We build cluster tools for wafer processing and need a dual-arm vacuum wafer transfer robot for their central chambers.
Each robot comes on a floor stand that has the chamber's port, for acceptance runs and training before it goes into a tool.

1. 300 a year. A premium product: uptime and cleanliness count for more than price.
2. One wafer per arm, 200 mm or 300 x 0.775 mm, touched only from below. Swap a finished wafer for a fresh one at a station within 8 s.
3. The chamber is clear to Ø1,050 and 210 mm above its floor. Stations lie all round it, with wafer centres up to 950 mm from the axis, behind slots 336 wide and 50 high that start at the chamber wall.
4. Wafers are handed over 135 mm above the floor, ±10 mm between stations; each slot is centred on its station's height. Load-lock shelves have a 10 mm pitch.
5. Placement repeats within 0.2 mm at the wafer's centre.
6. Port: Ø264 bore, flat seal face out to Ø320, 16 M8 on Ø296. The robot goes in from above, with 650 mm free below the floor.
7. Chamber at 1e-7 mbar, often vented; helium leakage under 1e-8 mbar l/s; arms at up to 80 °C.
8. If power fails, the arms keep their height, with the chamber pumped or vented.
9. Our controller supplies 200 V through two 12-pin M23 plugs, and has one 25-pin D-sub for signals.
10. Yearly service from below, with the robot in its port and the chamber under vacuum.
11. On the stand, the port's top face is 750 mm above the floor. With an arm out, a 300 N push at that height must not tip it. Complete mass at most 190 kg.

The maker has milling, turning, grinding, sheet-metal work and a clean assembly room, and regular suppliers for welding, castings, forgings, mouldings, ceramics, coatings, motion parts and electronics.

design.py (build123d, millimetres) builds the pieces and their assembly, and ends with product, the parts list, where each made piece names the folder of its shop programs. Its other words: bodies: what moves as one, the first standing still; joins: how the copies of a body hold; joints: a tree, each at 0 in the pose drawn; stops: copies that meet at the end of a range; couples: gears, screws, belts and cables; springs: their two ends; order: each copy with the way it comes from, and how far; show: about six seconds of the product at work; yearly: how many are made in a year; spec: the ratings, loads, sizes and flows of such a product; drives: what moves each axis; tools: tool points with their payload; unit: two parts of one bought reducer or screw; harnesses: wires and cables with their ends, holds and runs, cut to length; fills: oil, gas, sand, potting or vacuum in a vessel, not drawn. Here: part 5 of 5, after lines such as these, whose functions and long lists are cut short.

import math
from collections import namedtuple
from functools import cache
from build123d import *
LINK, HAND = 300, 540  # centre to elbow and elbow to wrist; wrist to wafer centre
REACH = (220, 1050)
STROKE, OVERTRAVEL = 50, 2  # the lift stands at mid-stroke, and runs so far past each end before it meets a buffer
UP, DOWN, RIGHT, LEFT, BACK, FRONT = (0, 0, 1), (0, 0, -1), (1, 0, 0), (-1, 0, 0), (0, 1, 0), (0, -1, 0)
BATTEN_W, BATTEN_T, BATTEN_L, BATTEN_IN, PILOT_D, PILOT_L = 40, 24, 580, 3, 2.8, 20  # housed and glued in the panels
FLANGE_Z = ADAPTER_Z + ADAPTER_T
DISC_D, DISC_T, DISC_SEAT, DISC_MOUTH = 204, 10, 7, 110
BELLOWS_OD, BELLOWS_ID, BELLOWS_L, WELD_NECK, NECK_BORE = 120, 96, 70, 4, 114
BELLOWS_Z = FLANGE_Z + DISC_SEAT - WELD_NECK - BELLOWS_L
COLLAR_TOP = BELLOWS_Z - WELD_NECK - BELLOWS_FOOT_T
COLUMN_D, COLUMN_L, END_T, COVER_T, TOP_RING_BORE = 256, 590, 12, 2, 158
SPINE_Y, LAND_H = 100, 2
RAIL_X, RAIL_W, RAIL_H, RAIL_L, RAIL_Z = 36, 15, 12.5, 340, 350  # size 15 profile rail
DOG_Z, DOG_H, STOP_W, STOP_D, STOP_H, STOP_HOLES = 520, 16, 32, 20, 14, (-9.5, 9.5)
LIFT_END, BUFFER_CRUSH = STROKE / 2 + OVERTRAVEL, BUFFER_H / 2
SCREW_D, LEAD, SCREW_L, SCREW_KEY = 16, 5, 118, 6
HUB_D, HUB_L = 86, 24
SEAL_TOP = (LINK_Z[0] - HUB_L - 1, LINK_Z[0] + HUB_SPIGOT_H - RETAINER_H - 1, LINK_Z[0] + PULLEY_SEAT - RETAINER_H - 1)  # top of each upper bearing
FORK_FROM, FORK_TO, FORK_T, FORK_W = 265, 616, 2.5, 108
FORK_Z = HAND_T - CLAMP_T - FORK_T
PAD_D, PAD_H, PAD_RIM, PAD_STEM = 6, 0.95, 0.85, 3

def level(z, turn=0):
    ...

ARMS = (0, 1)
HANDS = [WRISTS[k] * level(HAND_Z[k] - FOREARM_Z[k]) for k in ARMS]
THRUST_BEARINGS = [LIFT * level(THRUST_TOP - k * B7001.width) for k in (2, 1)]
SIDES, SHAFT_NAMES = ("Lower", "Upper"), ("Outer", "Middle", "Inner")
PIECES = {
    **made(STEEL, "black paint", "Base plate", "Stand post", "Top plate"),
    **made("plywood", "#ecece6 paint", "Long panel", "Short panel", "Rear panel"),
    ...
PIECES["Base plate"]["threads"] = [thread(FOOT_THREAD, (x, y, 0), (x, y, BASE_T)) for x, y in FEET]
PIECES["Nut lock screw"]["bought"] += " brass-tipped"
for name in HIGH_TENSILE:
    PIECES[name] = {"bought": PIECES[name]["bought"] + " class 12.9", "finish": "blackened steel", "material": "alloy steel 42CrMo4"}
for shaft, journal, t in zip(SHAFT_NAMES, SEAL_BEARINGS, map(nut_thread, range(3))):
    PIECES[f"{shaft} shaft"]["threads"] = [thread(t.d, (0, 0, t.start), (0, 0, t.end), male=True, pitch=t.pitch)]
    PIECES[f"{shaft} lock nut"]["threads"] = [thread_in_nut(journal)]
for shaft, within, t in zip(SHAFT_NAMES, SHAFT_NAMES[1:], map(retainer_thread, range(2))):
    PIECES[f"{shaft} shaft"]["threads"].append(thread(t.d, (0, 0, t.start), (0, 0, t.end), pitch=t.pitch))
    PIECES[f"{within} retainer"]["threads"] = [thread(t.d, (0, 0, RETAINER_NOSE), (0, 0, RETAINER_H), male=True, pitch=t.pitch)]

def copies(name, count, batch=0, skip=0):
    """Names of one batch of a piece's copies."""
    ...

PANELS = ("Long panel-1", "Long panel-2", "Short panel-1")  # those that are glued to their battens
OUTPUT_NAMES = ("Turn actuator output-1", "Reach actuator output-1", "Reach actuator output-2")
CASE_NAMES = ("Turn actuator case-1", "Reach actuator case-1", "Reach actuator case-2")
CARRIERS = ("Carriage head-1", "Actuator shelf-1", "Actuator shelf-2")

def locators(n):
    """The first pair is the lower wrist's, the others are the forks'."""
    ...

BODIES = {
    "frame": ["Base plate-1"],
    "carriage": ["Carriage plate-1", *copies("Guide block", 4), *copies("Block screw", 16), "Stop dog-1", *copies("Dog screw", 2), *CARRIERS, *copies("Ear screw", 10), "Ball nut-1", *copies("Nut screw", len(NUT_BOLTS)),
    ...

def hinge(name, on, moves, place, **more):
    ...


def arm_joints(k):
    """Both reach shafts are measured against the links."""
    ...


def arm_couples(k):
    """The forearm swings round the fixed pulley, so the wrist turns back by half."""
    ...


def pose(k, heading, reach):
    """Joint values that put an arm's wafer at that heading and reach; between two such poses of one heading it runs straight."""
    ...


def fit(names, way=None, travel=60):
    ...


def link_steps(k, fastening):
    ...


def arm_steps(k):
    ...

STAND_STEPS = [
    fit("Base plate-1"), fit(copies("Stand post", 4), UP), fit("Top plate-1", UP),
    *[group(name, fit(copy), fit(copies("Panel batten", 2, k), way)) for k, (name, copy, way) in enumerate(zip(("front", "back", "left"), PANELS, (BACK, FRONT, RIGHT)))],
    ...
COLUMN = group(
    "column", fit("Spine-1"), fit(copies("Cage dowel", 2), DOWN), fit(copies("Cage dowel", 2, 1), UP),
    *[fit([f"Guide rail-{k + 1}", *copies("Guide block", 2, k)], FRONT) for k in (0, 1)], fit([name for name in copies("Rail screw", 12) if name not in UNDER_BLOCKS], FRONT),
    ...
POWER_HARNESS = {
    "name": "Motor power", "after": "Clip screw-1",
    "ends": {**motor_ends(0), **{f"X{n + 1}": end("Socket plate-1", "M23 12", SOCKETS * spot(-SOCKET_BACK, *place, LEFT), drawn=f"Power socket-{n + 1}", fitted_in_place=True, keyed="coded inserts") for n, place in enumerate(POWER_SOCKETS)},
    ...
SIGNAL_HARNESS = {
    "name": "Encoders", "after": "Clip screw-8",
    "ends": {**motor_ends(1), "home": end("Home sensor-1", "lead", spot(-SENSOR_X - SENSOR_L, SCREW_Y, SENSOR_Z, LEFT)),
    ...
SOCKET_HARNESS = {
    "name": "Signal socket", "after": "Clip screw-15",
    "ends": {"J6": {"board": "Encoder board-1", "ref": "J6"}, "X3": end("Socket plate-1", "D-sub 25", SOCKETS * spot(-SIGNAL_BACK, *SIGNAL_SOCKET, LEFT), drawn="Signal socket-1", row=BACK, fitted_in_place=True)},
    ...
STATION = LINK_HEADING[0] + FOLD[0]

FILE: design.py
WAFERS, WAFER_KG = [list((hand * Pos(HAND, 0, FORK_Z + FORK_T + PAD_H)).position) for hand in HANDS], 0.128
AIR_LOAD = round(0.1013 * math.pi * ((BELLOWS_OD + BELLOWS_ID) / 4) ** 2)  # pushes the carriage toward the chamber
LIFT_FORCE = 1400  # 1.27 N m on a lead of 5, at 90%
BELLOWS_GAP_R = (BELLOWS_ID + HUB_D) / 4

product = {
    "name": "Dual-arm vacuum wafer transfer robot",
    "yearly": 300,
    "pieces": PIECES,
    "bodies": BODIES,

    "joins": [
        *[[post, plate, "weld"] for post in copies("Stand post", 4) for plate in ("Base plate-1", "Top plate-1")],  # MIG fillets round the angles
        *[[batten, copy, "glue"] for k, copy in enumerate(PANELS) for batten in copies("Panel batten", 2, k)],
        ["Deck felt-1", "Top plate-1", "glue"],
        ["Bellows-1", "Bellows disc-1", "weld"],
        *[[f"{name} clamp hub-1", f"{name} shaft-1", "clamp"] for name in SHAFT_NAMES],
        *[[f"{name} pole ring-{n}", f"{name} pole sleeve-{n}", "glue"] for name in SHAFT_NAMES[1:] for n in (1, 2)],  # vacuum epoxy, which also seals the seat
        ["Lift coupling-1", "Ball screw-1", "clamp"], ["Lift coupling-1", "Lift motor shaft-1", "clamp"],
        *[[ring, "Seal housing-1", "press"] for ring in copies("Outer shaft bearing outer", 2)],
        *[[ring, f"{SIDES[k]} elbow housing-1", "press"] for k in ARMS for ring in copies("Elbow bearing outer", 2, k)],
        *[[dowel, "Spine-1", "press"] for dowel in copies("Cage dowel", 4)],  # dowels are m6 in H7, tapped in and then shut in, and drawn size on size
        *[[dowel, "Lower link-1", "press"] for dowel in copies("Branch dowel", 2)],
        *[[dowel, carrier, "press"] for dowel, carrier in zip(copies("Carrier dowel", 3), CARRIERS)],
        *[[f"Stop dowel-{k + 1}", seat, "press"] for k in ARMS for seat in (f"{SIDES[k]} link-1", f"Elbow bumper-{k + 1}")],
        *[[pin, seat, "press"] for n, seat in enumerate(("Lower wrist hub-1", "Hand plate-1", "Hand plate-2"), 1) for pin in locators(n)],
        *[[pin, f"{SHAFT_NAMES[k + 1]} shaft-1", "press"] for k in ARMS for pin in copies("Pulley pin", 2, k)],  # 3.4 across when free, and drawn as fitted
        *[[pin, f"{SIDES[k]} elbow post-1", "press"] for k in ARMS for pin in copies("Post pin", 2, k)],
        *[[pin, "Bottom plate-1", "press"] for pin in copies("Cover pin", 2)],
        *[[f"Idler bearing {ring}-{n}", f"{seat}-{n}", "press"] for n in range(1, 5) for ring, seat in (("inner", "Tensioner eccentric"), ("outer", "Idler roller"))],
        *[[pad, f"Fork-{k + 1}", "snap"] for k in ARMS for pad in copies("Wafer pad", 4, k)],
    ],
    "joints": [
        {"name": "lift", "type": "slide", "on": "frame", "moves": "carriage", "at": [0, SPINE_Y - RAIL_H, DOG_Z], "axis": UP, "range": [-LIFT_END, LIFT_END]},
        hinge("lift screw", "frame", "lift screw", THRUST_BEARINGS[1]),
        hinge("turn", "carriage", "links", level(SEAL_TOP[0]), range=[-360, 360]),
        *arm_joints(0), *arm_joints(1),
    ],
    "stops": [{"joint": "lift", "at": side * LIFT_END, "between": ["Stop dog-1", f"Buffer-{n}"]} for n, side in ((1, -1), (2, 1))],
    "couples": [{"follows": "lift screw", "drive": "lift", "ratio": -360 / LEAD, "between": ["Ball screw-1", "Ball nut-1"], "unit": True}, *arm_couples(0), *arm_couples(1)],
    "springs": [{"copy": "Bellows-1", "from": ["carriage", [0, 0, BELLOWS_Z]], "to": ["frame", [0, 0, BELLOWS_Z + BELLOWS_L]]}],  # a vacuum wall of about 0.6 N/mm, welded at both ends
    "drives": [
        {"joint": "lift", "by": ["Lift motor case-1", "Lift motor shaft-1"], "rated": LIFT_FORCE, "peak": 3 * LIFT_FORCE, "speed": 80, "brake": True},
        {"joint": "turn", "by": [CASE_NAMES[0], OUTPUT_NAMES[0]], "rated": 41, "peak": 127, "speed": 180, "brake": False},
        *[{"joint": f"reach {n}", "by": [CASE_NAMES[n], OUTPUT_NAMES[n]], "with": "turn", "rated": 16, "peak": 23, "speed": 240, "brake": False} for n in (1, 2)],  # the controller limits the actuator to an estimate of what the belt's teeth bear
    ],
    "fills": [{"in": f"{name} pole ring-{n}", "of": "PFPE oil, magnetic fluid", "litres": litres} for name, litres in zip(SHAFT_NAMES, (0.0003, 0.0002, 0.0001)) for n in (1, 2)],
    "tools": [{"on": f"Fork-{k + 1}", "at": WAFERS[k], "payload_kg": WAFER_KG} for k in ARMS],
    "order": [
        *STAND_STEPS, COLUMN, fit("@column", UP, COLUMN_L + 20), fit(copies("Flange screw", 16), UP),
        {"put": ["Rear panel-1"], "path": [[BATTEN_IN + 1, 0, 0], [0, 0, 50], [80, 0, 0]]}, fit(copies("Panel screw", 6, 4), RIGHT),
        *link_steps(0, [fit(copies("Hub screw", 8), UP), fit(copies("Branch dowel", 2), UP)]), *link_steps(1, [fit(copies("Branch screw", 6), UP)]), *arm_steps(0), *arm_steps(1),
    ],
    "harnesses": [POWER_HARNESS, SIGNAL_HARNESS, SOCKET_HARNESS],
    "show": [  # a swap: the lower arm lifts a wafer and draws it out, the upper arm sets the next one down; a wafer sees 0.25 g, a third of the pads' grip
        {"move": {"lift": -15, **pose(0, STATION, REACH[1])}, "seconds": 0.6},
        {"move": {"lift": 15}, "seconds": 0.6},
        {"move": pose(0, STATION, REACH[0]), "seconds": 1.4},
        {"move": {"lift": 4, **pose(1, STATION - 360, REACH[0])}, "seconds": 0.3},
        {"move": pose(1, STATION - 360, REACH[1]), "seconds": 1.4},
        {"move": {"lift": -25}, "seconds": 0.6},
        {"move": pose(1, STATION - 360, REACH[0]), "seconds": 1.2},
        {"move": {"lift": 0, **pose(0, STATION + 180, REACH[0])}, "seconds": 1.5},
    ],
    "spec": {
        "grams": 155000,
        "wafer": 300, "mbar": 1e-7, "range_c": [15, 80], "volts": 200, "watts": 1200,
        # All above the flange and the fluid seals sees vacuum; only the largest pieces and those of rubber are named
        "vacuum": ["Mounting flange-1", "Bellows disc-1", "Bellows-1", "Bellows foot-1", "Seal housing-1", "Outer shaft-1", "Lower link-1", "Upper link-1", "Lower forearm-1", "Upper forearm-1", "Fork-1", "Fork-2",
                   *[f"{side} {name} belt-1" for side in SIDES for name in ("link", "forearm")], *copies("Elbow bumper", 2), *copies("Wafer pad", 8)],
        "mates": [["Mounting flange-1", "PCD 296", [0, 0, FLANGE_Z], DOWN], *[[f"Fork-{k + 1}", "end effector 300", WAFERS[k], UP] for k in ARMS]],
        "flows": [{"of": "air", "bar": 1, "in": [BELLOWS_GAP_R, 0, BELLOWS_Z], "out": [BELLOWS_GAP_R, 0, FLANGE_Z + DISC_SEAT], "bore": 3}],
        "work": [{"drive": "lift", "by": "motor", "out": "lift", "travel": STROKE, "newtons": AIR_LOAD, "rated": LIFT_FORCE}],
        "loads": [{"on": "Seal housing-1", "newtons": AIR_LOAD, "way": UP, "at": [0, 0, COLLAR_TOP]}, *[{"on": f"Fork-{k + 1}", "newtons": round(9.81 * WAFER_KG, 1), "way": DOWN, "at": WAFERS[k]} for k in ARMS]],
    },
}
